**Hand-guided cloth cutting machine**

**Who needs it, and why**
- Garment and upholstery workrooms cut many plies of cloth at once along a marked line. One operator steers the machine along the table.

**Cutting**
- Lays up to 140 mm high. The lowest ply is severed, and the cut ends at the same point in every ply, so that corners and notches match.
- The edge passes the cloth at a mean 2.5 m/s or more, against up to 60 N along the edge.
- To follow curves, whatever trails the edge through the lay is at most 6 mm thick.
- The lay is held down beside the cut, set to its height within 3 mm.

**Handling**
- The part under the lay is at most 300 x 220 mm and lifts the cloth no more than 15 mm.
- It steers in any direction with one hand. The push reaches 100 N.
- At most 18 kg, carried in one hand. A snatched lift reaches 320 N.
- Hand controls need no more than 40 N.

**Keeping it sharp**
- The operator renews the whole edge on the machine within 3 s.
- This can't start while the edge is exposed.

**Supply and safety**
- 220 V, 50 Hz, single phase, through a three-core cord 6.5 mm thick.
- Touchable metal is earthed. After overheating, the machine must not restart by itself.

**Duty and place**
- Short cuts through a full shift, in a dry room full of lint, on flat tables.

**Business**
- 3,000 a year, middle price.
- The maker has a general machine shop with sheet work, gear cutting, grinding and heat treatment. Outside firms forge, cast, extrude, mould, sinter, weld, plate, paint, and supply motors and standard parts.

---

**An edge that stands upright in the lay**

The height of the lay and the matching ends settle the kind of knife. A round knife has its axle above the cloth. For 140 mm of lay, with 20 mm for the hub, it needs a radius of 160 mm. Its edge then meets the top ply √(160² − 20²) = 159 mm ahead of the bottom one, so the cut can't end at one point. A straight blade going up and down cuts every ply on the same line.

The motor and drive sit above the lay, and a thin base runs under it. A flat upright, the standard, joins them through the cut and guides the blade's back. It is 5 mm thick and 23.5 mm long fore and aft.

The worst push is 100 N at the grip while the lowest ply holds the blade. The lever is 229 mm, which gives 23 N·m at the standard's root. If only the solid web behind the blade's slot carried it (section modulus about 73 mm³), the stress would be about 310 MPa. The root's fillet is only 0.4 mm, to stay within the 6 mm allowed in the cut, and it raises that about threefold at its corner, to 930 MPa. 42CrMo4 hardened to 44 HRC takes that, as it yields at about 1,200 MPa. In truth the cheeks beside the slot share the load (about 240 mm³ in all). That leaves 23,000 / 240 = 96 MPa, or some 3 × 96 = 290 MPa at the corner, for everyday pushes. The four M4 screws in the base see about 350 N each at most.

**Stroke and speed**

At 3,000 rpm a stroke of 32 mm gives 2 × 0.032 × 50 = 3.2 m/s. A 25 mm stroke gives exactly 2.5 m/s, and motor slip would take it below the target. A 45 mm stroke shakes 1.4 times as hard.

The crank throw is 16 mm and the rod 100 mm long. The blade peaks at 0.016 × 314 = 5 m/s, so 60 N takes 300 W. A bought 500 W capacitor motor covers this.

The blade is 203 mm long. At the bottom of its stroke its end dips 7 mm below the base's top, and the edge 4.5 mm, through a slot, so the lowest ply is cut. Two spring-steel slides guide its flanks and a hardened strip takes its back. All three are pinned in and can be renewed.

Windows in the flywheel leave a counterweight for about two fifths of the reciprocating shake. More would turn the shake sideways. An estimated 95 N upward remains, against 155 N of weight.

**Moving under 15 mm of cloth**

A plain sliding plate would cost about 0.3 × 155 = 47 N of the 100 N push. Swivel castors must stack wheel, fork and bearing in 15 mm. Instead, four barrel rollers of 10 mm diameter sit in pockets in a 12 mm plate. They roll straight ahead, and their crowned shape lets them skid in turns. Rubber cushions even out the table.

The plate clears the table by 1 mm, so the cloth rises 13 mm. A ramp at the front thins to 0.3 mm, and a spring leaf holds its nose down.

**Renewing the edge in one pass down and back**

A head with two abrasive belts travels down the blade and returns. A plain screw would need a reversing drive, and the motor turns one way. So the feed screw has one endless groove of both hands, 18 turns each way at 8 mm lead, with rounded returns. The follower wraps 137° of the screw and bridges the crossings, which are open for 90°.

Power comes from the flywheel's rim through a rubber-tyred wheel and 2:1 crossed gears. The screw turns at 50 × 31/26 ÷ 2 = 30 rev/s, so its 36 turns take 1.2 s. In each turn of the motor the head moves 4.8 mm, less than the 7 mm width of a belt.

The start lever swings the wheel in, and a stop bar latches it until the head is back at the top. The tyre is then squeezed by about 1 mm.

**Holding the lay, guarding the edge**

A forked foot hangs on a toothed leg in front of the blade. Notches every 2.5 mm take a sprung pawl, and a trigger under the grip draws it out. The fork's slot is 8 mm wide, so that the foot can swing a little without meeting the 1 mm blade.

The leg is also the interlock. A finger on the start lever must enter a recess in the leg that lines up only when the foot is down or one notch up.

**Processes at 3,000 a year**

The two motor housings, sharpener frame, rear cap, front cover and capacitor cover are die-cast in A380, because their rooms and bosses would be slow to mill. They need draft, and stock on the machined seats. The carrying handle is gravity die-cast in A356.

The standard is investment cast with its round foot, then milled, sawn for the blade's slot, hardened and ground. Its root fillet is cast at 2 mm and milled to 0.4 mm. The base plate is cut from C45, milled and chromed.

Shafts, pins and the flywheel are turned, with their running seats ground or reamed. The crosshead and rod are milled from 7075, which keeps the moving mass low. The trigger, foot and belt slides are laser-cut and bent, and the start lever is investment cast. The grip, knob and terminal box are moulded.

Stator, rotor, capacitor, belts, switch, screws and bearings are bought. The ball bearings are sealed against lint, and have C3 clearance because their seats are tight.

**Order of assembly**

1. Rollers, cushions and ramp go on the base, then the standard with its slides.
2. The motor is built in its housings and bolted to the standard.
3. Flywheel and far gib go in from the front. Rod and crosshead swing into the gib's vee, and the near gib closes it. The blade follows from below.
4. The sharpener is built on its frame and screwed on over two dowels. Belts, foot and front cover follow.
5. Capacitor, handles and terminal box come last, then the earth and insulation tests.

**Check against the brief**

- **Lay of 140 mm:** met. The foot locks at 160 mm, and the parked sharpener's lowest point is 161.6 mm above the base.
- **Lowest ply and matching ends:** met in the geometry, with an upright edge that dips 4.5 mm. Cloth drag is to be tested.
- **Edge speed and cutting force:** met, 3.2 m/s at 3,000 rpm and 300 W at the peak, of the motor's 500 W. Slip may take the motor down to 2,350 rpm before the speed falls to 2.5 m/s.
- **6 mm in the cut:** met at 5 mm, and at 5 + 2 × 0.4 = 5.8 mm in the standard's root fillet. A 2 mm fillet would be stronger, but it would spread to 9 mm.
- **Hold-down within 3 mm:** met. With 2.5 mm between notches the nearest is at most 1.25 mm off, or 1.55 mm with the pawl's 0.3 mm of play.
- **Base:** met, 267 x 196 mm of the 300 x 220 mm allowed, with the cloth lifted 13 mm of 15 mm.
- **Steering:** to be tested. The front rollers may unload for an instant at each stroke. Their share of the 155 N must be worked out and set against the 95 N of shake. If it is smaller, the crosshead and blade must be made lighter.
- **100 N push:** the sums hold at the standard and its foot. Missed for stability if the lowest ply alone holds the blade: the 23 N·m tips the machine onto its ramp, since its 155 N would have to act 23 / 155 = 0.15 m behind the front rollers. A stop and a stronger hinge must let the ramp's nose bear the whole weight, and the ramp must grow by 30 mm (base 297 mm), which puts the nose 0.13 m ahead of the rollers. The centre of gravity, still to be worked out, must then lie at least 0.15 − 0.13 = 0.02 m behind them.
- **320 N lift:** with the hand at the hook's end, the handle's neck sees about 40 MPa. To be tested.
- **Mass:** met, 15.8 kg by design against 18 kg.
- **Controls:** to be tested. The trigger needs about 11 N × 51/112 = 5 N at full push, and the start lever an estimated 35 N.
- **Edge renewal:** the time is met at 1.2 s. The whole edge is missed, since the near belt stops 4.7 mm short of its lower end. A 19th turn each way would add 8 mm of travel, at 38 / 30 = 1.3 s. But the far belt runs 8 mm lower than the near one. At the top of each stroke it would slip under the blade, its shoe would spring in, and the blade would come down on it. A stop that holds the far shoe out there, yet lets it follow a worn blade, must be worked out first. The head's clearance over the foot is to be checked too.
- **No start with the edge exposed:** missed in part. The foot must be down or one notch up, but its leg then stands to one side of the edge and doesn't cover it. An estimated 125 N of thumb force could still bring the tyre into contact. To be tested. A see-through guard lowered with the foot must cover the edge before the lever is freed, with room for the head inside, and rise clear of the sharpener frame. With the foot up, the finger must stop the tyre farther from the flywheel, by a gap worked out from the lever's give.
- **Supply:** met, 220 V, with a gland for the 6.5 mm cord.
- **Earthing:** to be tested on every painted or anodised joint.
- **No self-restart:** met by a cut-out that resets only when the machine is switched off.
- **Full shift in lint:** to be tested.
- **Price:** not costed. Castings, bought parts and shop hours at 3,000 a year are to be priced before release.

Some weak spots remain. A latched sharpener has no hand release but a push on the lower end of its stop bar. Nothing adjusts the tyre's squeeze, so a worn wheel is replaced, and oil must be wiped off the flywheel's rim. The near gib's fixing screws lie behind the sharpener. All this stays open: the stop bar needs a proper hand release, the wheel carrier a screw that sets the squeeze, the flywheel's rim a shield from the oil, and the gib's screws a way in past the sharpener. The model still has these weak spots, and the changes still called for above aren't in it: it has the shorter ramp without the stop and stronger hinge, and the screw with 18 turns each way, and it lacks the far shoe's stop, the see-through guard and the wider gap at the tyre.

design.py (build123d, millimetres) builds the pieces and their assembly, and ends with product, the parts list, where each made piece names the folder of its shop programs. Its other words: bodies: what moves as one, the first standing still; joins: how the copies of a body hold; joints: a tree, each at 0 in the pose drawn; stops: copies that meet at the end of a range; loops: pins that close a linkage; couples: gears, screws, belts and cables; followers: pushed along until they touch; rolls: how it runs on the floor; springs: their two ends; cables: drawn only; order: each copy with the way it comes from, and how far; show: about six seconds of the product at work; along: threaded on before the wire is fixed; bends: pressed aside as the other moves; in_place: wound, tied or threaded where it sits; carries: the load of its use; yearly: how many are made in a year; spec: the ratings, loads, sizes and flows of such a product; turn: leaves its place by turning; tolerances: datums, sizes and fits that matter, by piece. Part 1 of 4:

FILE: design.py
"""Straight-knife cloth cutter, 8 inch. The blade runs in the plane y = 0 and cuts toward +x."""
from functools import cache
from math import acos, asin, atan, atan2, cos, degrees, hypot, pi, radians, sin, sqrt, tan
from typing import NamedTuple

from build123d import *


X, Y, Z = Vector(1, 0, 0), Vector(0, 1, 0), Vector(0, 0, 1)
CUT, KEEP = Mode.SUBTRACT, Mode.INTERSECT
SIDES = (-1, 1)  # near, far
PITCH = {3: 0.5, 4: 0.7, 5: 0.8, 6: 1, 10: 1.5}
WALL, DRAFT, STOCK = 3, 1.5, 0.5  # die castings

# Base
BASE_UNDER, BASE_EDGE, BASE_TOP, BASE_BEVEL = 1, 3, 13, 30
BASE_REAR, RAMP_SEAM, BASE_HALF = -167, 36, 98
ROLLERS = [(x, side * 54) for x in (-121, 0) for side in SIDES]
ROLLER_R, CARRIER_HALF, POCKET_ROOF, LEDGE, LEDGE_Z = 5, (14, 18), 10.5, 17, 3.6
LEDGE_SCREWS = [(x + side * LEDGE, y, LEDGE_Z) for x, y in ROLLERS for side in SIDES]
NEST, NEST_D, NEST_FLOOR, NEST_KEY = (-1, 0), 46, 7, (-17, -16.5)
NEST_SCREWS = [(x, side * y) for x, y in ((10, 12.5), (-5, 16)) for side in SIDES]
HINGE_Z, HINGE_SCREWS = 3.5, [(RAMP_SEAM + way * 7, side * 20) for way in SIDES for side in SIDES]
RAMP_LONG, RAMP_NOSE, LEAF_THICK = 64, 0.3, 0.4
RAMP_DROOP = degrees(asin((BASE_UNDER - 0.02) / RAMP_LONG))  # the leaf holds the nose on the table

# Motor
AXIS, MOTOR_R, STATOR_D, SPIGOT_D, SPIGOT = 388, 77.5, 132, 150, 3
FRONT_SPIGOT, REAR_SPIGOT, STACK_STOP = 149.8, 149.87, 130  # as turned; the stack swells both spigots to 149.95
SHELL_REAR, SHELL_FRONT, SHELL_FLAT = -120, -50, 463
STACK_REAR, STACK_FRONT, SHAFT_D, SHELL_BORE = -110, -52, 20, STATOR_D - 0.2  # the hot shell is shrunk onto the stack
WAVE_GAP, BAFFLE_GAP = 1.5, 0.8  # behind the rear bearing, and between shell and front housing
FRONT_BEARING, REAR_BEARING, FAN_X = -24, -156, -21  # rear faces of the bearings, front of the fan
FRONT_BOSS, CIRCLIP_D, CIRCLIP_GROOVE = -28.5, 42.5, 1.85  # circlip DIN 472 40 behind the front bearing
TIE_R, TIE_ANGLES, FRONT_TIE_SEAT, REAR_TIE_SEAT = 71, (48, 132, 228, 312), -23, -132
CAP_SEAT, CAP_R, CAP_ANGLES, CAP_SCREW_SEAT = -160, 42, (30, 150, 270), -165
KNOB_FLOOR, KNOB_HUB, KNOB_PUSH, KNOB_STEM = -181.5, -193, 4, -172
CAPACITOR_ANGLE, CAPACITOR_R, COVER_SCREW_X, COVER_SCREW_SPREAD = -41, 95.3, -73, 20.5
HANDLE_TOP, HANDLE_SCREWS = 471, [(x, side * 14.5) for x in (-99, -71) for side in SIDES]

# Front housing and what it carries
SEAM, FLOOR, NECK_R, BULGE, BULGE_R, BULGE_EDGE = 16, -10, 57, (-30, 346), 39.5, 2.5
COLUMN_REAR, COLUMN_STEP, COLUMN_HALF, SIDE_SEAT, COLUMN_UNDER, FRAME_UNDER = -70, -24, 30, 29.8, 232, 238
PEDESTAL, GRIP_Z, SWITCH, OILER = 479.5, 242, (-45, 272), (3, 289)
PAD_FACE, PAD_BOLTS = -1, [(-10, 260), (10, 260), (0, 292)]
GIB_Z, GIB_FACE, GIB_SCREW_Y, GIB_SCREW_Z = 272, 11, 16, 26
FRAME_SEAT, FRAME_SCREWS, FRAME_BOSS = 24, [(-50.5, 386), (50.5, 386), (24, GIB_Z)], 6.7  # M4, with 1.5 d of metal all round
BOSS_CORE = 7.5  # the two upper bosses are cored from behind up to here
DOWEL_R, DOWEL_ANGLES, DOWEL_BOSS, DOWEL_IN, DOWEL_OUT = 52, (30, 210), 5.5, 7, 5  # two dowels, pressed into the housing, place the frame
PLATE_SCREWS, ANCHOR_SCREWS = [(side * 22.5, 298) for side in SIDES], [(-47, -18), (-25, 18)]
ADJUSTERS, PLUG_X, PLUG_ANGLES = [(7.5, 257), (7.5, 283)], 10, (30, -50)
BOX, BOX_SIZE, BOX_SEAM, BOX_TOP, BOX_WALL = (-17.5, 0), 60, 507.5, 520, 2.5
BOX_SCREWS, LID_SCREWS = [(-29.5, side * 13) for side in SIDES], [(BOX[0] + a * 21.5, b * 21.5) for a in SIDES for b in SIDES]
GLAND, WIRE_WAY, EARTH, BLOCK_Z = (-24.5, 0), (-37.5, 0), (-16, 0), 489
BLOCK_SCREWS, FUSE, FUSE_Z = [(0, side * 5) for side in SIDES], (BOX[0], -21.5), 12

# Blade drive, drawn at the top of the stroke
THROW, ROD_LENGTH, ROD_X, ROD_WIDE = 16, 100, 5.5, 7
WRIST = AXIS + THROW - ROD_LENGTH
FLYWHEEL_R, FLYWHEEL_REAR, FLYWHEEL_FACE, FLYWHEEL_RECESS = 31, -9, 4.5, -1.5
BLADE_BACK, BLADE_EDGE, BLADE_HEEL, BLADE_LENGTH, BLADE_THICK, BLADE_BEVEL = 0.5, 20.5, 38, 203, 1, 12.5
BLADE_TOP = BLADE_HEEL + BLADE_LENGTH
BLADE_SCREW = (9, BLADE_TOP - 6)
CROSSHEAD_UNDER, CROSSHEAD_BEVEL = BLADE_TOP - 11.5, 5.5  # the bevel clears the far shoe while the head is in its upper return

# Sharpener frame
NOSE, NOSE_SIDE, LAND, UPPER_LAND, COVER_REAR, COVER_FRONT, COVER_TOP = 63.5, -15.5, 50.8, 55, 42, 76, 317
FEED, SQUARE, SQUARE_SIZE = (52, -6), (43, -18), 5
LEAD, TURNS, FEED_D, FEED_ROOT, GROOVE, FOLLOWER_D, FOLLOWER_Z = 8, 18, 12, 8, 2, 10, 324
RETURN_LEADS, RETURN_STEP = (2.1, 3.9, 6), 30  # at each end the groove levels out through these leads, each for so many degrees
RETURN_ANGLE, PARKED = RETURN_STEP * len(RETURN_LEADS), 120  # the screw is drawn so far past its lower return
HEAD_RUN = LEAD * (TURNS - PARKED / 180)
HEAD_OVER = (sum(RETURN_LEADS) * RETURN_STEP + LEAD * (PARKED - RETURN_ANGLE)) / 360  # what each return adds to the run
FEED_TOP, SQUARE_TOP, TUBE_FOOT, TUBE_TOP, BUSH_SHELF = 477, 487, 405, 516, 294
MODULE, PINION_TEETH, WHEEL_TEETH, HELIX, SPUR_TEETH = 0.6, 9, 18, 45, 25
TYRE_R, TYRE_SQUEEZE = 26, 0.6  # with the carrier level
TILT, SWING = 2.5, 3.3  # the carrier rests TILT under level and is latched past it, where the squeeze is 1 mm
FRICTION_Y = SQUARE[1] - MODULE * (PINION_TEETH + WHEEL_TEETH) / 2 / cos(radians(HELIX))
FRICTION_Z = AXIS - sqrt((FLYWHEEL_R + TYRE_R - TYRE_SQUEEZE) ** 2 - FRICTION_Y ** 2)
PIVOT = (SQUARE[0], FRICTION_Y, FRICTION_Z)  # the carrier swings about the pinion's middle
BRAKE_Z = 312.4  # the rib onto which the lever's spring presses the lifted tyre, so that the head stays parked
BRACKET_UNDER, BRACKET_TOP, BRACKET_FACE, BRACKET_REAR = 317, 331, 51.5, 26
BRACKET_SCREWS, BRACKET_DOWELS = [(-31, 324), (-39, 324)], [(-25.5, 324), (-45, 324)]
LEVER_X, LEVER_SCREWS, LEVER_SPRING = 13, [(-9, -3.7), (-9, 3.7)], (-22.5, 290)  # the first two from PIVOT
STOP_BAR, BAR_D, BAR_LIFT = (67, -21), 3.96, 5
TOE_Z, TOE_HIGH, TOE_TIP = 248, 4, 64.7  # the latch lets go only when the head is within 1.5 mm of its parked height
FINGER_Z, FINGER_WIDE, FINGER_TIP = 264, 8, 52.7  # the lever's finger meets the leg unless the foot is down
FOOT_PLATE_SCREWS = [(27, -15), (42, 19), (30, 10)]
COVER_SCREWS, COVER_TOP_SCREW = [(-9, 247), (23.8, 244)], (-9, 309.5)
COVER_PIN = (45, 284)

# Sharpener head
HEAD_UNDER, ARM_TOP, GEAR_FLOOR, HEAD_TOP, HEAD_COVER_TOP = 196, 202, 204, 210, 218
HEAD_FLANK = 4  # the side of head and cover that passes the presser leg
SPUR_D, JOURNAL = MODULE * SPUR_TEETH, 4.96
SPINDLE_X = SQUARE[0] - sqrt(SPUR_D ** 2 - (SQUARE[1] + SPUR_D / 2) ** 2)
SPINDLES = {side: (SPINDLE_X, side * SPUR_D / 2) for side in SIDES}
GEARS = [SQUARE, FEED, *SPINDLES.values()]
ARM_Y, IDLER_X, IDLER_R, PULLEY_R, PULLEY_SEAT, BELT_WIDE, BELT_Z = 22, -40, 8, 7, 5, 7, {-1: 185.5, 1: 177.5}
SHOE_X, SHOE_Z, SHOE_TAIL, GUIDE_X, GREASE = -18, HEAD_UNDER - 1.7, -31, -12, (41, 206)
SHOE_EYE, SHOE_SEAT = 4, 3  # the pin's holes in shoe and arm; both keep 1.5 d to the edge
GUIDE_THICK, CAM_HALF = 3, 3.6  # the head's guide, and the standard's cams that spread the parked shoes
HEAD_SCREWS, HEAD_DOWELS = [(23, -24), (60, -25), (42, 21)], [(32, -25), (27, 21)]

# Presser foot
LEG_X, LEG_Y, LEG_THICK, LEG_WIDE, LEG_FOOT, LEG_TOP, LIFT = 51.2, 14, 4, 12, 18, 358, 160.3
LEG_FRONT = LEG_X + LEG_THICK
LEG_RIBS, LEG_SLOT = (284, 313), LEG_WIDE + 0.3  # two ribs under the cover guide the leg sideways, and bridge its notch
FORK_SLOT, STOP_PIN_OUT = 8, 1.5  # with all the leg's play the foot clears the blade, and the stop pin the head
FOOT_SCREWS, LIFTER_SCREWS, NOTCH_PITCH, NOTCHES, NOTCH = (22.5, 30.5), (343, 351), 2.5, 68, 1.3
TRIGGER_PIVOT, TRIGGER_GUIDE, TRIGGER_Z, TRIGGER_DROP, TRIGGER_TURN = (26, 24), (34, -26), 225, 10, 4
TRIGGER_Y, PAWL_THICK, PAWL_SCREWS, POST, POST_Z = -27, 1, [(47, 27), (58, 27)], (-6, -27), 225.5


class Spring(NamedTuple):
    wire: float
    outer: float
    coils: int
    free: float
    fitted: float


SPRINGS = {
    "Knob spring": Spring(0.9, 13.5, 3, 16, KNOB_FLOOR - KNOB_HUB),
    "Lever spring": Spring(0.6, 6.5, 4, 11.6, 8),
    "Bar spring": Spring(0.4, 5.4, 6, 22, 11.9),
    "Idler spring": Spring(0.6, 4.2, 14, 20, 14),
    "Shoe spring": Spring(1, 10, 5, 25, 18),
    "Trigger spring": Spring(0.6, 5, 12, 15, 20.5),
}


# ---------------------------------------------------------------- features

class Bore(NamedTuple):
    """A hole from at along way; kind is drill, face, ream or tap, and sink the diameter of its countersink."""
    at: tuple
    way: Vector
    d: float
    depth: float
    kind: str = "drill"
    sink: float = 0


class Bend(NamedTuple):
    """A bend in the flat: the flange lies left of start to end, and a positive angle folds it up."""
    start: tuple
    end: tuple
    angle: float
    radius: float


class Sheet(NamedTuple):
    """A blank, its bends from the base outward, and where its underside lies in the piece."""
    flat: Sketch
    thickness: float
    bends: tuple = ()
    plane: Plane = Plane.XY
    holes: tuple = ()


def along(at, way):
    return Location(Plane(at, z_dir=way))


def into(at, way):
    """The place of a screw whose head bears at at."""
    return along(at, -way)


def radial(angle):
    """Outward from an axis along x; 0 is the near side and 90 the top."""
    return Vector(0, -cos(radians(angle)), sin(radians(angle)))


def on_motor(x, r=0, angle=0):
    return Vector(x, 0, AXIS) + radial(angle) * r


def outline(points):
    """A face through corners (u, v) or (u, v, radius)."""
    face = Face(Wire.make_polygon([p[:2] for p in points]))
    for u, v, r in (p for p in points if len(p) > 2):
        face = face.fillet_2d(r, [face.vertices().sort_by_distance((u, v, 0))[0]])
    return face if face.normal_at().Z > 0 else -face


def oblong(u0, u1, v0, v1, r=0):
    return outline([(u, v, r) if r else (u, v) for u, v in ((u0, v0), (u1, v0), (u1, v1), (u0, v1))])


def disc(d, at=(0, 0)):
    return Pos(*at) * Face(Wire.make_circle(d / 2))


def mirrored(points):
    """Corners on the far side, and their images on the near side."""
    return [*points, *((u, -v, *r) for u, v, *r in reversed(points) if v)]


def pad(face, axis, start, end, draft=0, mode=Mode.ADD):
    """Extrudes a face along X (drawn in y, z), Y (x, z) or Z (x, y); draft narrows it toward end."""
    face = Pos(axis * start) * (Plane.YZ if axis == X else Plane.XZ if axis == Y else Plane.XY).location * face.face()
    way = axis * (1 if end > start else -1)
    extrude(face if face.normal_at().dot(way) > 0 else -face, abs(end - start), way, taper=draft, mode=mode)


def cylinder(at, way, d, length, draft=0):
    plane = Plane(at, z_dir=way)
    return Solid.make_cone(d / 2, d / 2 - length * tan(radians(draft)), length, plane) if draft else Solid.make_cylinder(d / 2, length, plane)


def rod(at, way, d, length, draft=0, mode=Mode.ADD):
    add(cylinder(at, way, d, length, draft), mode=mode)


def turn(profile, place=Location(), mode=Mode.ADD):
    """Revolves corners (r, z) about the z axis of place."""
    add(place * Solid.revolve(Plane.XZ * outline(profile), 360, Axis.Z), mode=mode)


def drill(holes):
    for tools in ([cylinder(h.at, h.way, h.d, h.depth) for h in holes],
                  [cylinder(h.at, h.way, h.d - PITCH[h.d], h.depth + 2 * PITCH[h.d]) for h in holes if h.kind == "tap"],
                  [cylinder(h.at, h.way, h.sink, (h.sink - h.d) / 2 + 0.1, 45) for h in holes if h.sink]):
        if tools:
            add(tools, mode=CUT)


def k_factor(radius, t):
    return 0.38 if radius <= t else 0.43 if radius <= 3 * t else 0.5


def allowance(angle, radius, t):
    return radians(abs(angle)) * (radius + k_factor(radius, t) * t)


def folded(sheet):
    t = sheet.thickness
    solid = Solid.extrude(sheet.flat.face(), Z * t)
    for bend in reversed(sheet.bends):
        line, wide = Vector(bend.end) - Vector(bend.start), allowance(bend.angle, bend.radius, t)
        out = Z.cross(line.normalized())
        root = Plane(Vector(bend.start) - out * wide / 2, line, Z)
        parts = solid.cut(root * Pos(-0.01, 0, -1) * Solid.make_box(line.length + 0.02, wide, t + 2)).solids()
        flange = min(parts, key=lambda s: s.distance_to(root.origin + line / 2 + out * (wide + 0.1)))
        hinge = Axis(root.origin + Z * (t + bend.radius if bend.angle > 0 else -bend.radius), line if bend.angle > 0 else -line)
        knee = Solid.revolve(root * Plane.XZ.location * oblong(0, line.length, 0, t), abs(bend.angle), hinge)
        solid = knee.fuse(flange.translate(-out * wide).rotate(hinge, abs(bend.angle)), *(s for s in parts if s is not flange))
    with BuildPart() as p:
        add(sheet.plane * solid)
        drill(sheet.holes)
    return p.part


def teeth(count, width, helix=0, backlash=0.08):
    """An involute wheel about z, a tooth along +x at its middle."""
    slant = cos(radians(helix))
    pitch = MODULE * count / 2 / slant
    base, root, tip = pitch * cos(atan(tan(radians(20)) / slant)), pitch - 1.25 * MODULE, pitch + MODULE
    involute = lambda r: tan(acos(min(base / r, 1))) - acos(min(base / r, 1))
    half = lambda r: (pi * MODULE / 2 - backlash) / slant / (2 * pitch) + involute(pitch) - involute(r)
    at = lambda k, r, side: Vector(r, 0).rotate(Axis.Z, 360 * k / count + side * degrees(half(r)))
    with BuildSketch() as wheel:
        with BuildLine():
            for k in range(count):
                for side in SIDES:
                    ThreePointArc(at(k, root, side), at(k, pitch, side), at(k, tip, side))
                ThreePointArc(at(k, tip, -1), at(k, tip, 0), at(k, tip, 1))
                Line(at(k, root, 1), at(k + 1, root, -1))
        make_face()
    twist = degrees(width * tan(radians(helix)) / pitch)
    face = Pos(0, 0, -width / 2) * Rot(0, 0, -twist / 2) * wheel.sketch.face()
    return Solid.extrude_linear_with_rotation(face, (0, 0, 0), Z * width, twist) if helix else Solid.extrude(face, Z * width)


MOTOR = Location(Plane((0, 0, AXIS), x_dir=Y, z_dir=X))  # pieces round the motor's axis have their z along it


def motor_spot(r, angle, z):
    """on_motor in the coordinates of such a piece."""
    return Vector(-r * cos(radians(angle)), r * sin(radians(angle)), z)


def vent(r0, r1, start, end, outside, inside, place=Location()):
    """Cuts an arc slot between two of the motor's angles; it narrows from outside to inside."""
    faces = []
    for z, grow in ((outside, 0.5), (inside, 0)):
        radii, angles = (r0 - grow, r1 + grow), (start - grow, end + grow)
        face = Face(Wire([*(Edge.make_three_point_arc(*(motor_spot(r, a, z) for a in (angles[0], (start + end) / 2, angles[1]))) for r in radii),
                          *(Edge.make_line(*(motor_spot(r, a, z) for r in radii)) for a in angles)]))
        faces.append(place * face.fillet_2d(3, face.vertices()))
    loft(faces, ruled=True, mode=CUT)


# ---------------------------------------------------------------- base and standard

BASE_UNDER_HOLES = [h for x, y, z in LEDGE_SCREWS for h in (Bore((x, y, BASE_UNDER), Z, 9.4, z - BASE_UNDER, "face"), Bore((x, y, z), Z, 3, 6.3, "tap"))]
BASE_HINGE_HOLES = [Bore((*p, HINGE_Z), Z, 3, 6.5, "tap") for p in HINGE_SCREWS[:2]]
BASE_NEST_HOLES = [Bore((*p, BASE_UNDER), Z, 4.5, 6, sink=9) for p in NEST_SCREWS]
BASE_KEY_HOLE = Bore((*NEST_KEY, NEST_FLOOR), -Z, 6, 6, "ream")
KEY_NOTCH, ROLLER_EYE = disc(11.2, NEST_KEY), 16
NEST_SEAT = disc(NEST_D + 0.6, NEST) + KEY_NOTCH
HINGE_RECESS = oblong(RAMP_SEAM - 13, RAMP_SEAM + 13, -29, 29, 5)
BLADE_WAY = oblong(-2, 22, -2.5, 2.5, 2.2)  # the blade is drawn out downward


def base_plan():
    return outline(mirrored([(RAMP_SEAM - 0.2, BASE_HALF), (BASE_REAR, BASE_HALF, 25)]))


def carrier_plan(grow=0):
    long, wide = (half + grow for half in CARRIER_HALF)
    return oblong(-long, long, -wide, wide, 6 + grow)


def make_base_plate():
    with BuildPart() as p:
        overlong = oblong(BASE_REAR, 100, -BASE_HALF, BASE_HALF, 25)
        pad(overlong, Z, BASE_UNDER, BASE_EDGE)
        pad(overlong, Z, BASE_EDGE, BASE_TOP, 90 - BASE_BEVEL)
        pad(oblong(RAMP_SEAM - 0.2, 110, -110, 110), Z, 0, 20, mode=CUT)
        for x, y in ROLLERS:
            rod((x, y, 0), Z, ROLLER_EYE, 20, mode=CUT)
            pad(Pos(x, y) * carrier_plan(0.25), Z, 0, POCKET_ROOF, mode=CUT)
        pad(NEST_SEAT, Z, NEST_FLOOR, 20, mode=CUT)
        pad(HINGE_RECESS, Z, 0, HINGE_Z, mode=CUT)
        pad(BLADE_WAY, Z, 0, 10, mode=CUT)
        drill([*BASE_UNDER_HOLES, *BASE_HINGE_HOLES, *BASE_NEST_HOLES, BASE_KEY_HOLE])
    return p.part


RAMP_HOLES = [Bore((*p, HINGE_Z), Z, 3, 6.5, "tap") for p in HINGE_SCREWS[2:]]


def ramp_casting(stock=1.2):
    """Its rim thins from the base's edge at the seam to a lip at the nose; the stock under it is milled off."""
    rim = [(0, -BASE_HALF), (30, -89), (51, -64), (61, -33), (RAMP_LONG, 0), (61, 33), (51, 64), (30, 89), (0, BASE_HALF)]
    narrow, fall = 1 - (BASE_TOP - BASE_EDGE) / tan(radians(BASE_BEVEL)) / BASE_HALF, (BASE_EDGE - BASE_UNDER - RAMP_NOSE) / RAMP_LONG
    with BuildPart() as p:
        sections = []
        for z, slope, long, wide in ((BASE_UNDER - stock, 0, 1, 1), (BASE_EDGE, fall, 1, 1), (BASE_TOP, 0, 0.15, narrow)):
            points, way = [Vector(RAMP_SEAM + 0.2 + x * long, y * wide, z - x * slope) for x, y in rim], X - Z * slope
            edge = Edge.make_spline(points, [way * long, -way * long], scale=False)
            sections.append(Face(Wire([edge, Edge.make_line(points[-1], points[0])])))
        loft(sections, ruled=True)
        pad(HINGE_RECESS, Z, -1, HINGE_Z, mode=CUT)
    return p.part


def machined(casting, holes):
    with BuildPart() as p:
        add(casting)
        drill(holes)
    return p.part


def make_ramp():
    return machined(ramp_casting(0), RAMP_HOLES)


def ramp_leaf():  # the ramp's hinge and spring: it presses the nose onto the table, and lets it ride over a seam
    flat = oblong(-12, 12, -28, 28, 5) - [disc(3.4, (x - RAMP_SEAM, y)) for x, y in HINGE_SCREWS]
    return Sheet(flat, LEAF_THICK, (Bend((0, 28), (0, -28), -RAMP_DROOP, 10),))


def make_ramp_leaf():
    return folded(ramp_leaf())


def make_roller():
    half, crown = 10.8, 55
    end = ROLLER_R - crown + sqrt(crown ** 2 - half ** 2)
    with BuildPart() as p:
        with BuildSketch(Plane.XZ):
            with BuildLine():
                ThreePointArc((end, -half), (ROLLER_R, 0), (end, half))
                Polyline((end, half), (2.05, half), (2.05, -half), (end, -half))
            make_face()
        revolve(axis=Axis.Z)
    return p.part

CARRIER_AXLE = Bore((0, -CARRIER_HALF[1], 3), Y, 3.98, 2 * CARRIER_HALF[1], "ream")
CARRIER_LEDGES = [disc(9.4, (side * LEDGE, 0)) for side in SIDES]
ROLLER_WAY = oblong(-6.5, 6.5, -11.1, 11.1, 1)


def roller_carrier():
    return Sheet(carrier_plan() - ROLLER_WAY, 6, holes=(CARRIER_AXLE,))


def make_roller_carrier():
    with BuildPart() as p:
        add(folded(roller_carrier()))
        for ledge in CARRIER_LEDGES:
            pad(ledge, Z, 0, LEDGE_Z - 2, mode=CUT)
    return p.part


def cushion():  # firm cellular rubber, preloaded to twice its share of the weight
    return Sheet(carrier_plan(0.2) - oblong(-8.5, 8.5, -12, 12, 3), 3.5)


def make_cushion():
    return folded(cushion())


def make_nest_key():
    with BuildPart() as p:
        turn([(0, 6), (5.2, 6), (5.5, 5.7), (5.5, 0), (3.015, 0), (3.015, -5), (2.6, -5.5), (0, -5.5)])
    return p.part


STANDARD_HALF = 2.5
STANDARD_SECTION = mirrored([(6.5, 1.9), (3, STANDARD_HALF, 20), (-7, STANDARD_HALF, 15), (-17, 0.9)])

GUIDE_TOP, SLIDE_NOSE = 194, 10
SLIDE_THICK, STRIP_THICK, SLOT_WIDE, SLOT_FLOOR, SLOT_SAW = 0.5, 1.2, 2.25, -4.6, 80  # the knife slides and their slot
SLIDE_PINS = [(-2.1, 20), (-2.1, 175)]  # driven out to renew the slides
SLIDE_EYES = [disc(2.25, p) for p in SLIDE_PINS]
STANDARD_PIN_HOLES = [Bore((x, STANDARD_HALF, z), -Y, 2, 2 * STANDARD_HALF) for x, z in SLIDE_PINS]
GIB_SCREWS = [(side * GIB_SCREW_Y, GIB_Z + way * GIB_SCREW_Z) for side in SIDES for way in SIDES]
RELIEF_HALF = FRAME_BOSS + 0.6  # the pad and the far gib go round the boss of the frame's lower screw
GIB_RELIEF = oblong(FRAME_SCREWS[2][0] - RELIEF_HALF, 21, -RELIEF_HALF, RELIEF_HALF)
STANDARD_PAD_HOLES = [*(Bore((PAD_FACE, *p), -X, 6.6, 9, sink=13.6) for p in PAD_BOLTS), *(Bore((PAD_FACE, *p), -X, 4, 10.5, "tap") for p in GIB_SCREWS)]
STANDARD_FOOT_HOLES = [*(Bore((*p, NEST_FLOOR), Z, 4, 7.4, "tap") for p in NEST_SCREWS)]


def standard_casting(stock=STOCK):  # the nest is cast on
    with BuildPart() as p:
        rod((*NEST, NEST_FLOOR - stock), Z, NEST_D, BASE_TOP - NEST_FLOOR + stock)
        pad(outline(STANDARD_SECTION), Z, BASE_TOP, 210)
        fillet(p.faces().filter_by(Plane.XY).sort_by(Axis.Z)[1].inner_wires()[0].edges(), 2 if stock else 0.4)  # milled down, to stay within the cut
        pad(oblong(PAD_FACE, 20, -10, 10), Z, GUIDE_TOP, 210, mode=CUT)
        cam = [(2.4, SHOE_Z - 10.3), (CAM_HALF, SHOE_Z - 2.3), (CAM_HALF, 212)]
        pad(outline([*cam, *((-y, z) for y, z in reversed(cam))]), X, -7.5, PAD_FACE)
        pad(outline([(-2, 208), (2, 208), (6, 214), (6, COLUMN_UNDER - 1), (-6, COLUMN_UNDER - 1), (-6, 214)]), X, -17, PAD_FACE)
        pad(oblong(-6, 6, COLUMN_UNDER - 1, COLUMN_UNDER), X, FLOOR, PAD_FACE)
        shelf = mirrored([(FLOOR, COLUMN_HALF), (SEAM - 0.3, COLUMN_HALF), (SEAM - 0.3, 13), (PAD_FACE, 13)])
        pad(outline(shelf), Z, COLUMN_UNDER, FRAME_UNDER - 0.4)
        pad(oblong(-20, 20, FRAME_UNDER - 0.4, 305), X, FLOOR, PAD_FACE + stock)
        pad(oblong(-COLUMN_HALF, COLUMN_HALF, COLUMN_UNDER, FRAME_UNDER - 0.4) + oblong(-20, 20, COLUMN_UNDER, 305), X, FLOOR - stock, FLOOR + 1)
        pad(Pos(0, GIB_Z) * GIB_RELIEF, X, FLOOR - 1, PAD_FACE + 1, mode=CUT)
        pad(KEY_NOTCH, Z, 0, 20, mode=CUT)
    return p.part


def make_standard():
    with BuildPart() as p:
        add(standard_casting(0))
        pad(oblong(SLOT_FLOOR, 30, 0, GUIDE_TOP) + disc(SLOT_SAW, (SLOT_FLOOR + SLOT_SAW / 2, GUIDE_TOP)), Y, -SLOT_WIDE / 2, SLOT_WIDE / 2, mode=CUT)
        drill([*STANDARD_PAD_HOLES, *STANDARD_FOOT_HOLES, *STANDARD_PIN_HOLES])
    return p.part


def knife_slide():
    """One of the two that guide the blade's flanks; its foot lines the nest's throat."""
    rear, toe = SLOT_FLOOR + 0.1, NEST[0] + NEST_D / 2 - 0.2
    flat = outline([(rear, NEST_FLOOR), (toe, NEST_FLOOR), (toe, BASE_TOP), (SLIDE_NOSE, BASE_TOP, 0.5), (SLIDE_NOSE, GUIDE_TOP, 2), (rear, GUIDE_TOP)])
    return Sheet(flat - SLIDE_EYES, SLIDE_THICK)


def make_knife_slide():
    return folded(knife_slide())


def back_strip(stock=0):  # between the slides; it takes the thrust of the blade's back
    return Sheet(oblong(SLOT_FLOOR, BLADE_BACK - 0.1 + stock, NEST_FLOOR, GUIDE_TOP) - SLIDE_EYES, STRIP_THICK)


def make_back_strip():
    return folded(back_strip())


# ---------------------------------------------------------------- motor

CONE_START, FLOOR_BACK, GRIP_BOSS = -15, FLOOR - 3.5, -49
VENT_R, VENTS = (61.5, 70.5), [(7, 39), (57, 86), (94, 123), (141, 173), (183, 213)]  # their sides follow the pull of the die
VENT_WALL = [(73.3, -15.5), (60.3, 1.5)]  # the inside of the cone; its lip keeps a finger from the fan
HOUSING_FRONT_HOLES = [*(Bore((SEAM, *p), -X, 4, 10, "tap") for p in FRAME_SCREWS), *(Bore((FLOOR, *p), -X, 6, 15, "tap") for p in PAD_BOLTS)]
FRAME_DOWELS = [(*on_motor(SEAM, DOWEL_R, a),)[1:] for a in DOWEL_ANGLES]
HOUSING_DOWEL_HOLES = [Bore((SEAM, *p), -X, 2.97, DOWEL_IN + 1, "ream") for p in FRAME_DOWELS]
HOUSING_TIE_HOLES = [Bore(on_motor(SHELL_FRONT + SPIGOT, TIE_R, a), X, 5.5, 25) for a in TIE_ANGLES]
HOUSING_REAR_HOLES = [*(Bore((COLUMN_REAR, *p), X, 4, 10, "tap") for p in PLATE_SCREWS), Bore((COLUMN_REAR, 0, GRIP_Z), X, 10, 24.5, "tap")]
HOUSING_TOP_HOLES = [*(Bore((*p, PEDESTAL), -Z, 4, 9, "tap") for p in [*BOX_SCREWS, EARTH]), Bore((*WIRE_WAY, PEDESTAL - 12), -Z, 12, 8)]
HOUSING_UNDER_HOLES = [Bore((*p, COLUMN_UNDER), Z, 4, 7, "tap") for p in ANCHOR_SCREWS]
PLUGS = [(Vector(PLUG_X, *BULGE) + radial(a) * (BULGE_R + 0.15), -radial(a)) for a in PLUG_ANGLES]
HOUSING_PLUG_HOLES = [Bore(*p, 3, 5, "tap") for p in PLUGS]
HOUSING_NEAR_HOLES = [h for x, z in ADJUSTERS for h in (Bore((x, -COLUMN_HALF - 1, z), Y, 11, 1.2, "face"), Bore((x, -SIDE_SEAT, z), Y, 5, 6.5, "tap"))]
HOUSING_FAR_HOLES = [Bore((OILER[0], COLUMN_HALF + 1, OILER[1]), -Y, 12, 1.2, "face"), Bore((OILER[0], SIDE_SEAT, OILER[1]), -Y, 5, 7, "tap"),
                     Bore((SWITCH[0], COLUMN_HALF + 1, SWITCH[1]), -Y, 18, 1.2, "face"), Bore((SWITCH[0], SIDE_SEAT, SWITCH[1]), -Y, 12.2, 4)]


def notch(at, outward, half):
    """The outline of a screw's recess that opens to one side."""
    return Pos(*at) * Rot(0, 0, outward) * outline([(-half, -half, half - 0.5), (14, -half), (14, half), (-half, half, half - 0.5)])


def tie_notch(angle, half, centre=AXIS):
    spot = motor_spot(TIE_R, angle, 0)
    return notch((spot.X, spot.Y + centre), 180 - angle, half)


def dowel_bosses():
    return [notch(p, 180 - a, DOWEL_BOSS) for p, a in zip(FRAME_DOWELS, DOWEL_ANGLES)]


def housing_rooms():
    """What the rear die leaves hollow: the room for windings and fan, and the switch box."""
    rim, rear = SHELL_FRONT - STOCK, COLUMN_REAR - STOCK
    with BuildPart() as motor:
        turn([(0, rim), (74.5, rim), *VENT_WALL, (57.7, VENT_WALL[1][1]), (57.2, FLOOR_BACK), (25.5, FLOOR_BACK), (25, FRONT_BOSS), (0, FRONT_BOSS)], MOTOR)
        rod((6, *BULGE), -X, 2 * BULGE_R + 1, 6 - FLOOR_BACK, DRAFT, CUT)
        turn([(0, FRONT_BOSS), (19.4, FRONT_BOSS), (19, FRONT_BEARING + 11.5), (16.5, FRONT_BEARING + 11.5), (16.4, FLOOR + STOCK), (0, FLOOR + STOCK)],
             MOTOR)  # the bearing's seat; its shoulder touches the outer ring only
        pad(oblong(-29, 29, 290, 345), X, 6, FLOOR_BACK, DRAFT, CUT)
        for spots, d, end in ((FRAME_SCREWS[:2], 8, BOSS_CORE), (FRAME_SCREWS[2:], 4.8, 1), (FRAME_DOWELS, 6, SEAM - DOWEL_IN)):
            for y, z in spots:
                rod((FLOOR_BACK, y, z), X, d, end - FLOOR_BACK, DRAFT)
        for a in TIE_ANGLES:
            pad(tie_notch(a, 9), X, 6, FRONT_TIE_SEAT - 3.5, DRAFT, CUT)
            pad(tie_notch(a, 5.6), X, FRONT_TIE_SEAT, SHELL_FRONT + SPIGOT - STOCK, DRAFT, CUT)
    with BuildPart() as box:
        pad(oblong(-27.7, 27.7, 235.5, 325, 3), X, rear, FLOOR_BACK, 1.1)
        rod(on_motor(FLOOR_BACK), -X, 2 * MOTOR_R + 2, FLOOR_BACK - rim, DRAFT, CUT)
        pad(notch((0, GRIP_Z), -90, 9.5), X, FLOOR_BACK, rear, 1.1, CUT)
        rod((rear, 0, GRIP_Z), X, 8.2, GRIP_BOSS - rear, 1.1)
        for y, z in PLATE_SCREWS:
            pad(notch((y, z), 0 if y > 0 else 180, 4.6), X, FLOOR_BACK, rear, 0.6, CUT)
        for y, z in PAD_BOLTS:
            rod((FLOOR_BACK, y, z), -X, 13, 9, DRAFT, CUT)
        pad(oblong(-7, 7, 305, 320, 2), X, rear, SHELL_FRONT + 14, DRAFT)  # the wires' way
    return [motor.part, box.part]


def crank_case():
    """What the front die leaves hollow."""
    face, deep = SEAM + STOCK, SEAM + STOCK - FLOOR
    with BuildPart() as p:
        rod(on_motor(face), -X, 2 * (NECK_R - WALL), deep, DRAFT)
        rod((face, *BULGE), -X, 2 * (BULGE_R - WALL), deep, DRAFT)
        pad(oblong(-25, 25, 220, 345), X, face, FLOOR, DRAFT)
        pad(oblong(-40, 40, 220, FRAME_UNDER + 0.4), X, face, FLOOR, DRAFT)
        for boss in [*(notch((y, z), 0 if y > 0 else 180, FRAME_BOSS) for y, z in FRAME_SCREWS), *dowel_bosses()]:
            pad(boss, X, FLOOR, face, DRAFT, CUT)
        pad(oblong(FRICTION_Y - 3.5, FRICTION_Y + 3.5, 305, BRAKE_Z), X, FLOOR, 3, DRAFT, CUT)
        rod((FLOOR, 0, GRIP_Z), -X, 13, FLOOR - GRIP_BOSS, DRAFT)
        for y, z in PAD_BOLTS:
            rod((FLOOR, y, z), -X, 4.8, 10, DRAFT)
        for y, z in FRAME_SCREWS:
            rod((face, y, z), -X, 3.2, 10, DRAFT)
    return p.part


@cache
def front_housing_casting():  # bulge and column meet the barrel without a blend
    rim, face = SHELL_FRONT - STOCK, SEAM + STOCK
    with BuildPart() as p:
        column = oblong(-COLUMN_HALF - 0.7, COLUMN_HALF + 0.7, COLUMN_UNDER - 0.9, 350, 2)
        pad(column, X, rim, COLUMN_REAR - STOCK, 1)
        rod(on_motor(COLUMN_REAR - STOCK), X, 2 * MOTOR_R + 3, rim - COLUMN_REAR + STOCK, DRAFT, CUT)
        pad(column, X, rim, face, 0.6)
        pad(oblong(-COLUMN_HALF - 1.2, -20, COLUMN_UNDER + 0.5, 330, 2), X, COLUMN_STEP, face, 1.5)
        turn([(0, rim), (MOTOR_R, rim), (MOTOR_R - 0.6, CONE_START, 8), (NECK_R - 0.3, face), (0, face)], MOTOR)
        with BuildPart() as bulge:
            rod((face, *BULGE), -X, 2 * BULGE_R, 36, -1)
            split(bisect_by=Plane((FLOOR_BACK, -70, 0), z_dir=(1, 0.04, 0)))
            fillet(bulge.faces().sort_by(Axis.X)[0].edges(), BULGE_EDGE)
        pad(oblong(-49, -9.5, -20, 20, 2), Z, 456, PEDESTAL + STOCK, DRAFT)
        well = oblong(-45.3, -13.2, -16.3, 16.3, 2) - [notch(p, 90 if p[1] > 0 else -90, 4.5) for p in BOX_SCREWS] - notch(EARTH, 0, 4.5)
        pad(well, Z, PEDESTAL + STOCK, PEDESTAL - 13, DRAFT, CUT)
        for spot in [*BOX_SCREWS, EARTH]:
            rod((*spot, PEDESTAL + STOCK), -Z, 3.2, 10, DRAFT, CUT)
        for room in [*housing_rooms(), crank_case()]:
            add(room, mode=CUT)
        for a in TIE_ANGLES:
            recess = disc(9.6, (*on_motor(0, TIE_R, a),)[1:]) if a == TIE_ANGLES[-1] else tie_notch(a, 5.7)
            rod(on_motor(rim, TIE_R, a), X, 5.2, FRONT_TIE_SEAT - rim, 1, CUT)
            pad(recess, X, FLOOR + 1 if a == TIE_ANGLES[-1] else face, FRONT_TIE_SEAT, 1, CUT)
        for start, end in VENTS:
            vent(*VENT_R, start, end, 11, FLOOR_BACK + 1, MOTOR)
    return p.part


def make_front_housing():
    with BuildPart() as p:
        add(front_housing_casting())
        pad(oblong(-100, 100, 200, 500), X, SEAM, SEAM + 1, mode=CUT)
        pad(oblong(-100, 100, 200, 500), X, COLUMN_REAR, COLUMN_REAR - 1, mode=CUT)
        pad(oblong(-100, 100, -50, 50), Z, PEDESTAL, PEDESTAL + 1, mode=CUT)
        pad(oblong(-100, 100, -50, 50), Z, COLUMN_UNDER, COLUMN_UNDER - 2, mode=CUT)
        rod(on_motor(SHELL_FRONT), -X, 2 * MOTOR_R + 0.6, 1, mode=CUT)
        rod(on_motor(SHELL_FRONT), X, SPIGOT_D, SPIGOT + BAFFLE_GAP, mode=CUT)
        rod(on_motor(FRONT_BEARING + 12), -X, 39.98, 17, mode=CUT)  # N7 seat of bearing 6203
        rod(on_motor(FRONT_BEARING), -X, CIRCLIP_D, CIRCLIP_GROOVE, mode=CUT)
        drill([*HOUSING_FRONT_HOLES, *HOUSING_DOWEL_HOLES, *HOUSING_TIE_HOLES, *HOUSING_REAR_HOLES, *HOUSING_TOP_HOLES, *HOUSING_UNDER_HOLES, *HOUSING_PLUG_HOLES,
               *HOUSING_NEAR_HOLES, *HOUSING_FAR_HOLES])
    return p.part


COVER_SCREW_ANGLES = [CAPACITOR_ANGLE + side * COVER_SCREW_SPREAD for side in SIDES]
SHELL_END_HOLES = {way: [Bore(motor_spot(TIE_R, a, z), Z * way, 5, 14, "tap") for a in TIE_ANGLES]
                   for z, way in ((SHELL_REAR - SPIGOT, 1), (SHELL_FRONT + SPIGOT, -1))}
SHELL_TOP_HOLES = [Bore((y, SHELL_FLAT - AXIS, x), -Y, 4, 12.5, "tap") for x, y in HANDLE_SCREWS]
SHELL_SIDE_HOLES = [*(Bore(motor_spot(MOTOR_R, a, COVER_SCREW_X), motor_spot(-1, a, 0), 4, 8.2, "tap") for a in COVER_SCREW_ANGLES),
                    Bore(motor_spot(MOTOR_R, CAPACITOR_ANGLE + 4, -113.5), motor_spot(-1, CAPACITOR_ANGLE + 4, 0), 8, 13.5)]
SHELL_SEAT = (-116, SHELL_FRONT + 1)  # the flat under the carrying handle


def shell_blank():
    bore, back, fore, rear, front = SHELL_BORE / 2, REAR_SPIGOT / 2, FRONT_SPIGOT / 2, SHELL_REAR - SPIGOT, SHELL_FRONT + SPIGOT
    with BuildPart() as p:
        turn([(STACK_STOP / 2, rear), (back - 0.4, rear), (back, rear + 0.4), (back, SHELL_REAR), (MOTOR_R, SHELL_REAR), (MOTOR_R, SHELL_FRONT), (fore, SHELL_FRONT),
              (fore, front - 0.4), (fore - 0.4, front), (bore + 0.5, front), (bore, front - 1), (bore, STACK_REAR), (STACK_STOP / 2, STACK_REAR)])
    return p.part


def make_stator_shell():
    with BuildPart() as p:
        add(shell_blank())
        pad(oblong(-30, 30, *SHELL_SEAT), Y, SHELL_FLAT - AXIS, MOTOR_R + 1, mode=CUT)
        drill([*SHELL_END_HOLES[1], *SHELL_END_HOLES[-1], *SHELL_TOP_HOLES, *SHELL_SIDE_HOLES])
    return p.part


REAR_SEAT = 35.02  # H7, in which bearing 6202 floats
PRY_Y, PRY_WIDE, PRY_DEEP = 3, 12, 1.5  # the notch by which it is prised off the shell
REAR_WALL = [(74.5, -129.5), (55, -151.5)]  # the inside of the cone
REAR_HOUSING_HOLES = [*(Bore(motor_spot(TIE_R, a, SHELL_REAR - SPIGOT), -Z, 5.5, 13) for a in TIE_ANGLES),
                      *(Bore(motor_spot(CAP_R, a, CAP_SEAT + 8), -Z, 4, 9.5, "tap") for a in CAP_ANGLES)]


def rear_housing_casting():
    rim, wall = SHELL_REAR + STOCK, CAP_SEAT + WALL
    with BuildPart() as p:
        turn([(0, rim), (MOTOR_R, rim), (MOTOR_R - 0.3, -131, 4), (58, -153, 2), (57.6, CAP_SEAT, 1), (0, CAP_SEAT)])
        with BuildPart(mode=CUT):
            turn([(0, rim), (74.7, rim), *REAR_WALL, (54.8, wall), (21.6, wall), (21.2, REAR_BEARING + 11.5), (17, REAR_BEARING + 11.5),
                  (16.7, REAR_BEARING - WAVE_GAP + STOCK), (13, REAR_BEARING - WAVE_GAP + STOCK), (12.9, CAP_SEAT), (0, CAP_SEAT)])
            for a in TIE_ANGLES:
                pad(tie_notch(a, 8.6, 0), Z, CAP_SEAT, REAR_TIE_SEAT + WALL, DRAFT, CUT)
                pad(tie_notch(a, 5.4, 0), Z, REAR_TIE_SEAT, SHELL_REAR - SPIGOT + STOCK, DRAFT, CUT)
            for a in CAP_ANGLES:
                rod(motor_spot(CAP_R, a, wall), Z, 10, 5, 3, CUT)
        for a in TIE_ANGLES:
            pad(tie_notch(a, 5.4, 0), Z, CAP_SEAT, REAR_TIE_SEAT, 1, CUT)
            rod(motor_spot(TIE_R, a, rim), -Z, 5.2, rim - REAR_TIE_SEAT, DRAFT, CUT)
        for start, end in ((238, 267), (273, 302), (185, 218), (142, 177)):  # air inlets
            vent(*VENT_R, start, end, -152, -132)
    return p.part


def make_rear_housing():
    with BuildPart() as p:
        add(rear_housing_casting())
        rod((0, 0, SHELL_REAR), Z, 2 * MOTOR_R + 1, 1, mode=CUT)
        rod((0, 0, SHELL_REAR), -Z, SPIGOT_D, SPIGOT + 0.2, mode=CUT)
        rod((0, 0, REAR_BEARING - WAVE_GAP), Z, REAR_SEAT, 15, mode=CUT)
        pad(oblong(-80, -73, PRY_Y - PRY_WIDE / 2, PRY_Y + PRY_WIDE / 2), Z, SHELL_REAR, SHELL_REAR - PRY_DEEP, mode=CUT)
        drill(REAR_HOUSING_HOLES)
    return p.part


CAP_HOLES = [*(Bore(motor_spot(CAP_R, a, CAP_SEAT), -Z, 4.5, 6) for a in CAP_ANGLES), Bore((0, 0, KNOB_STEM), -Z, 10, 10, "ream")]


def rear_cap_casting():
    rim = CAP_SEAT + STOCK
    with BuildPart() as p:
        turn([(0, rim), (55.5, rim), (55.4, CAP_SEAT - 1.5), (32.5, -187), (30.4, -187), (30.2, KNOB_FLOOR), (0, KNOB_FLOOR)])
        with BuildPart(mode=CUT):
            turn([(0, rim), (53, rim), (35.5, KNOB_FLOOR + WALL), (8.5, KNOB_FLOOR + WALL), (8.2, KNOB_STEM), (4.4, KNOB_STEM),
                  (4.1, KNOB_FLOOR), (0, KNOB_FLOOR)])
            for a in CAP_ANGLES:
                rod(motor_spot(CAP_R, a, -180), Z, 15, rim + 180, DRAFT, CUT)
        for a in CAP_ANGLES:
            rod(motor_spot(CAP_R, a, -187), Z, 9.4, CAP_SCREW_SEAT + 187, DRAFT, CUT)
    return p.part


def make_rear_cap():
    with BuildPart() as p:
        add(rear_cap_casting())
        rod((0, 0, CAP_SEAT), Z, 120, 1, mode=CUT)
        drill(CAP_HOLES)
    return p.part


def make_knob():
    rim = KNOB_FLOOR - KNOB_PUSH
    with BuildPart() as p:
        turn([(26.8, rim), (29.6, rim), (29.4, -189), (17, -204, 1.5), (0, -204), (0, -201), (4.93, -201), (4.93, KNOB_HUB), (7.3, KNOB_HUB), (7.5, -201),
              (14.7, -201), (26.6, -187.5)])
        for k in range(20):
            flute = Plane(motor_spot(29, 18 * k, -190.5), z_dir=motor_spot(-12.4, 18 * k, -15))
            add(flute * Solid.make_cone(2, 1.3, 20).fuse(Solid.make_sphere(2)), mode=CUT)
    return p.part


DOG_SLOT, TANG, TANG_END = 5.4, 5, -165


def knob_stem_blank():
    with BuildPart() as p:
        turn([(0, -166), (8.6, -166), (9, -166.4), (9, KNOB_STEM), (4.97, KNOB_STEM), (4.97, -200), (4.4, -200.6), (0, -200.6)])
    return p.part

def make_knob_stem():
    with BuildPart() as p:
        add(knob_stem_blank())
        pad(oblong(-10, 10, -DOG_SLOT / 2, DOG_SLOT / 2), Z, -169.5, -165, mode=CUT)
    return p.part


SHAFT_END, KEY_X = -2, -6.5
SHAFT_HOLE = Bore((0, 0, SHAFT_END), -Z, 5, 13, "tap")
KEY_SEAT, KEY_FLOOR = oblong(-2, 2, KEY_X - 4, KEY_X + 4, 1.99), 3.5  # parallel key DIN 6885 4 x 4 x 8


def shaft_blank():
    r = SHAFT_D / 2
    with BuildPart() as p:
        turn([(0, SHAFT_END), (5.6, SHAFT_END), (5.99, SHAFT_END - 0.4), (5.99, FRONT_BEARING + 11.5), (8.1, FRONT_BEARING + 11.5), (8.505, FRONT_BEARING + 11),
              (8.505, FRONT_BEARING), (r - 0.4, FRONT_BEARING), (r + 0.02, FRONT_BEARING - 1), (r + 0.02, STACK_REAR - 2), (r - 0.3, STACK_REAR - 3),
              (r - 0.3, REAR_BEARING + 11), (7.505, REAR_BEARING + 11), (7.505, REAR_BEARING), (7, REAR_BEARING - 1), (7, TANG_END), (0, TANG_END)])
        drill([SHAFT_HOLE])
    return p.part

def make_motor_shaft():
    with BuildPart() as p:
        add(shaft_blank())
        pad(KEY_SEAT, Y, -KEY_FLOOR, -7, mode=CUT)
        for side in SIDES:
            pad(oblong(-10, 10, side * TANG / 2, side * 10), Z, TANG_END, TANG_END + 4, mode=CUT)
    return p.part


FAN_HUB, FAN_END = -9, -20
FAN_BORE = Bore((0, 0, FAN_HUB), -Z, SHAFT_D, 12, "ream")


def fan_casting():  # dished round the bearing's boss, so that its blades stand 5.5 off the winding
    with BuildPart() as p:
        turn([(9.7, FAN_HUB), (27, FAN_HUB), (28, 0), (55, 0), (54.9, -2), (30, -2), (29, FAN_HUB - 2), (14, FAN_HUB - 2), (13.7, FAN_END), (9.3, FAN_END)])
        for k in range(12):
            pad(Rot(0, 0, 30 * k) * oblong(28.5, 54, -1.1, 1.1), Z, -2, -9.5, 2)
    return p.part


def make_fan():
    return machined(fan_casting(), [FAN_BORE])


def air_baffle():  # it closes the way round the winding, so that the fan draws through the stator
    return Sheet(disc(136.6) - disc(116.4), 1)


def make_air_baffle():
    return folded(air_baffle())


CAPACITOR_PLACE = Location(Plane((0, 0, AXIS), x_dir=X, z_dir=radial(CAPACITOR_ANGLE)))  # z points away from the motor
COVER_EARS = [Vector(0, side * sin(radians(COVER_SCREW_SPREAD)), cos(radians(COVER_SCREW_SPREAD))) for side in SIDES]
CAPACITOR_COVER_HOLES = [Bore(X * COVER_SCREW_X + way * (MOTOR_R + 2.5), -way, 4.5, 3) for way in COVER_EARS]


def hood(rear, front, r):
    """A barrel with flaring sides and rounded ends, over the capacitor."""
    lean = radians(4)
    foot, shoulder = r / cos(lean) + 30 * tan(lean), (r * cos(lean), CAPACITOR_R + r * sin(lean))
    with BuildPart() as p:
        with BuildSketch(Plane.YZ.offset(rear)):
            with BuildLine():
                ThreePointArc(shoulder, (0, CAPACITOR_R + r), (-shoulder[0], shoulder[1]))
                Polyline(shoulder, (foot, CAPACITOR_R - 30), (-foot, CAPACITOR_R - 30), (-shoulder[0], shoulder[1]))
            make_face()
        extrude(amount=front - rear)
        pad(oblong(rear, front, -40, 40), Z, CAPACITOR_R - 30, CAPACITOR_R + 25, 2, KEEP)
        fillet([e for f in p.faces().sort_by(Axis.X)[::len(p.faces()) - 1] for e in f.edges() if e.center().Z > CAPACITOR_R - 29], r - 16)
    return p.part


def capacitor_cover_casting():
    with BuildPart() as p:
        pad(outline(mirrored([(-21.5, 22.5, 4), (COVER_SCREW_X, 34.5, 6), (-123.5, 20.5, 4)])), Z, 60, 85)
        rod(X * -130, X, 2 * (MOTOR_R + 2.5), 120, mode=KEEP)
        add([hood(-88, -21.5, 21), hood(-123.5, -70, 19)])
        add([hood(-85.5, -24, 18.5), hood(-121, -68, 16.5)], mode=CUT)
        rod(X * -130, X, 2 * MOTOR_R, 120, mode=CUT)
    return p.part


def make_capacitor_cover():
    return machined(capacitor_cover_casting(), CAPACITOR_COVER_HOLES)


HANDLE_HOLES = [Bore((*p, HANDLE_TOP + 0.5), -Z, 4.5, 9.5, sink=10) for p in HANDLE_SCREWS]


def handle_casting(stock=1.8):
    arm = [(-75, 468), (-69, 496, 20), (-72, 510, 7), (-146, 497.5, 3), (-149, 489, 1.5), (-159, 495, 2), (-157.5, 502, 2), (-66, 528, 4), (-53.5, 511, 6), (-53.5, 468)]
    foot = [(-115, SHELL_FLAT - stock), (-115, HANDLE_TOP + 0.5, 6), (-51.5, HANDLE_TOP + 0.5, 3.5), (-51.5, SHELL_FLAT - stock)]
    with BuildPart() as p:
        pad(outline(arm), Y, 0, 9, 2)
        fillet(p.faces().sort_by(Axis.Y)[-1].edges().filter_by(lambda e: e.bounding_box().max.Z > 470), 1)
        with BuildPart() as base:
            pad(outline(foot), Y, 0, 20.5, 2)
            fillet(base.faces().sort_by(Axis.Y)[-1].edges().filter_by(lambda e: e.center().Z > SHELL_FLAT - stock + 0.9), 2.5)
        mirror(about=Plane.XZ)
    return p.part


def make_carrying_handle():
    with BuildPart() as p:
        add(handle_casting())
        pad(oblong(-130, -40, -30, 30), Z, SHELL_FLAT, SHELL_FLAT - 2, mode=CUT)
        drill(HANDLE_HOLES)
    return p.part


def box_plan(inset):
    half = BOX_SIZE / 2 - inset
    return Pos(*BOX) * oblong(-half, half, -half, half, 5 - inset)


def make_terminal_box():
    floor = PEDESTAL + BOX_WALL
    with BuildPart() as p:
        pad(box_plan(0), Z, BOX_SEAM, PEDESTAL, 1)
        fillet(p.faces().sort_by(Axis.Z)[0].edges(), 1.5)
        pad(box_plan(BOX_WALL), Z, BOX_SEAM, floor, 1, CUT)
        for spot in LID_SCREWS:
            rod((*spot, floor), Z, 6.8, BOX_SEAM - floor, 0.6)
            rod((*spot, BOX_SEAM), -Z, 2.4, 11, 0.6, CUT)
            rod((*spot, PEDESTAL), Z, 3.6, BOX_SEAM - PEDESTAL - 12.5, 1, CUT)
        for spot in [*BLOCK_SCREWS, FUSE]:
            rod((*spot, floor), Z, 6.5, BLOCK_Z - floor, 1)
            rod((*spot, BLOCK_Z), -Z, 2.3, 7.5, mode=CUT)
        for spot, d in [*((s, 4.5) for s in BOX_SCREWS), (WIRE_WAY, 10), (EARTH, 13)]:
            rod((*spot, PEDESTAL), Z, d, BOX_WALL, mode=CUT)
    return p.part


def make_terminal_lid():
    roof = BOX_TOP - BOX_WALL
    with BuildPart() as p:
        pad(box_plan(0), Z, BOX_SEAM, BOX_TOP, 1)
        fillet(p.faces().sort_by(Axis.Z)[-1].edges(), 2)
        pad(box_plan(BOX_WALL), Z, BOX_SEAM, roof, 1, CUT)
        for spot in LID_SCREWS:
            rod((*spot, roof), -Z, 9.4, roof - BOX_SEAM, 1)
            rod((*spot, BOX_TOP), -Z, 6.4, BOX_TOP - BOX_SEAM - 3, 1, CUT)
            rod((*spot, BOX_SEAM), Z, 3.2, 3, mode=CUT)
        rod((*GLAND, roof), Z, 16.3, BOX_WALL, mode=CUT)  # gland M16 x 1.5
    return p.part


def rear_plate():
    flat = oblong(-COLUMN_HALF, COLUMN_HALF, COLUMN_UNDER, 320, 2) - disc(2 * MOTOR_R + 1, (0, AXIS))
    return Sheet(flat - disc(10.5, (0, GRIP_Z)) - [disc(4.5, p) for p in PLATE_SCREWS], 2, plane=Plane.YZ.offset(COLUMN_REAR - 2))


def make_rear_plate():
    return folded(rear_plate())


STUD_OUT, STUD_LENGTH = 20, 150


def make_grip():
    with BuildPart() as p:
        with BuildSketch(Plane.XZ):
            with BuildLine():
                Polyline((0, 136), (0, STUD_LENGTH - STUD_OUT), (5, STUD_LENGTH - STUD_OUT), (5, 0), (13, 0.2), (14, 8), (16.5, 13))
                Spline((16.5, 13), (15.5, 20), (13, 32), (14, 55), (18.3, 116), tangents=[(0, 1), (0.05, 1)])
                Spline((18.3, 116), (13.5, 130), (0, 136), tangents=[(0.05, 1), (-1, 0)])
            make_face()
        revolve(axis=Axis.Z)
    return p.part
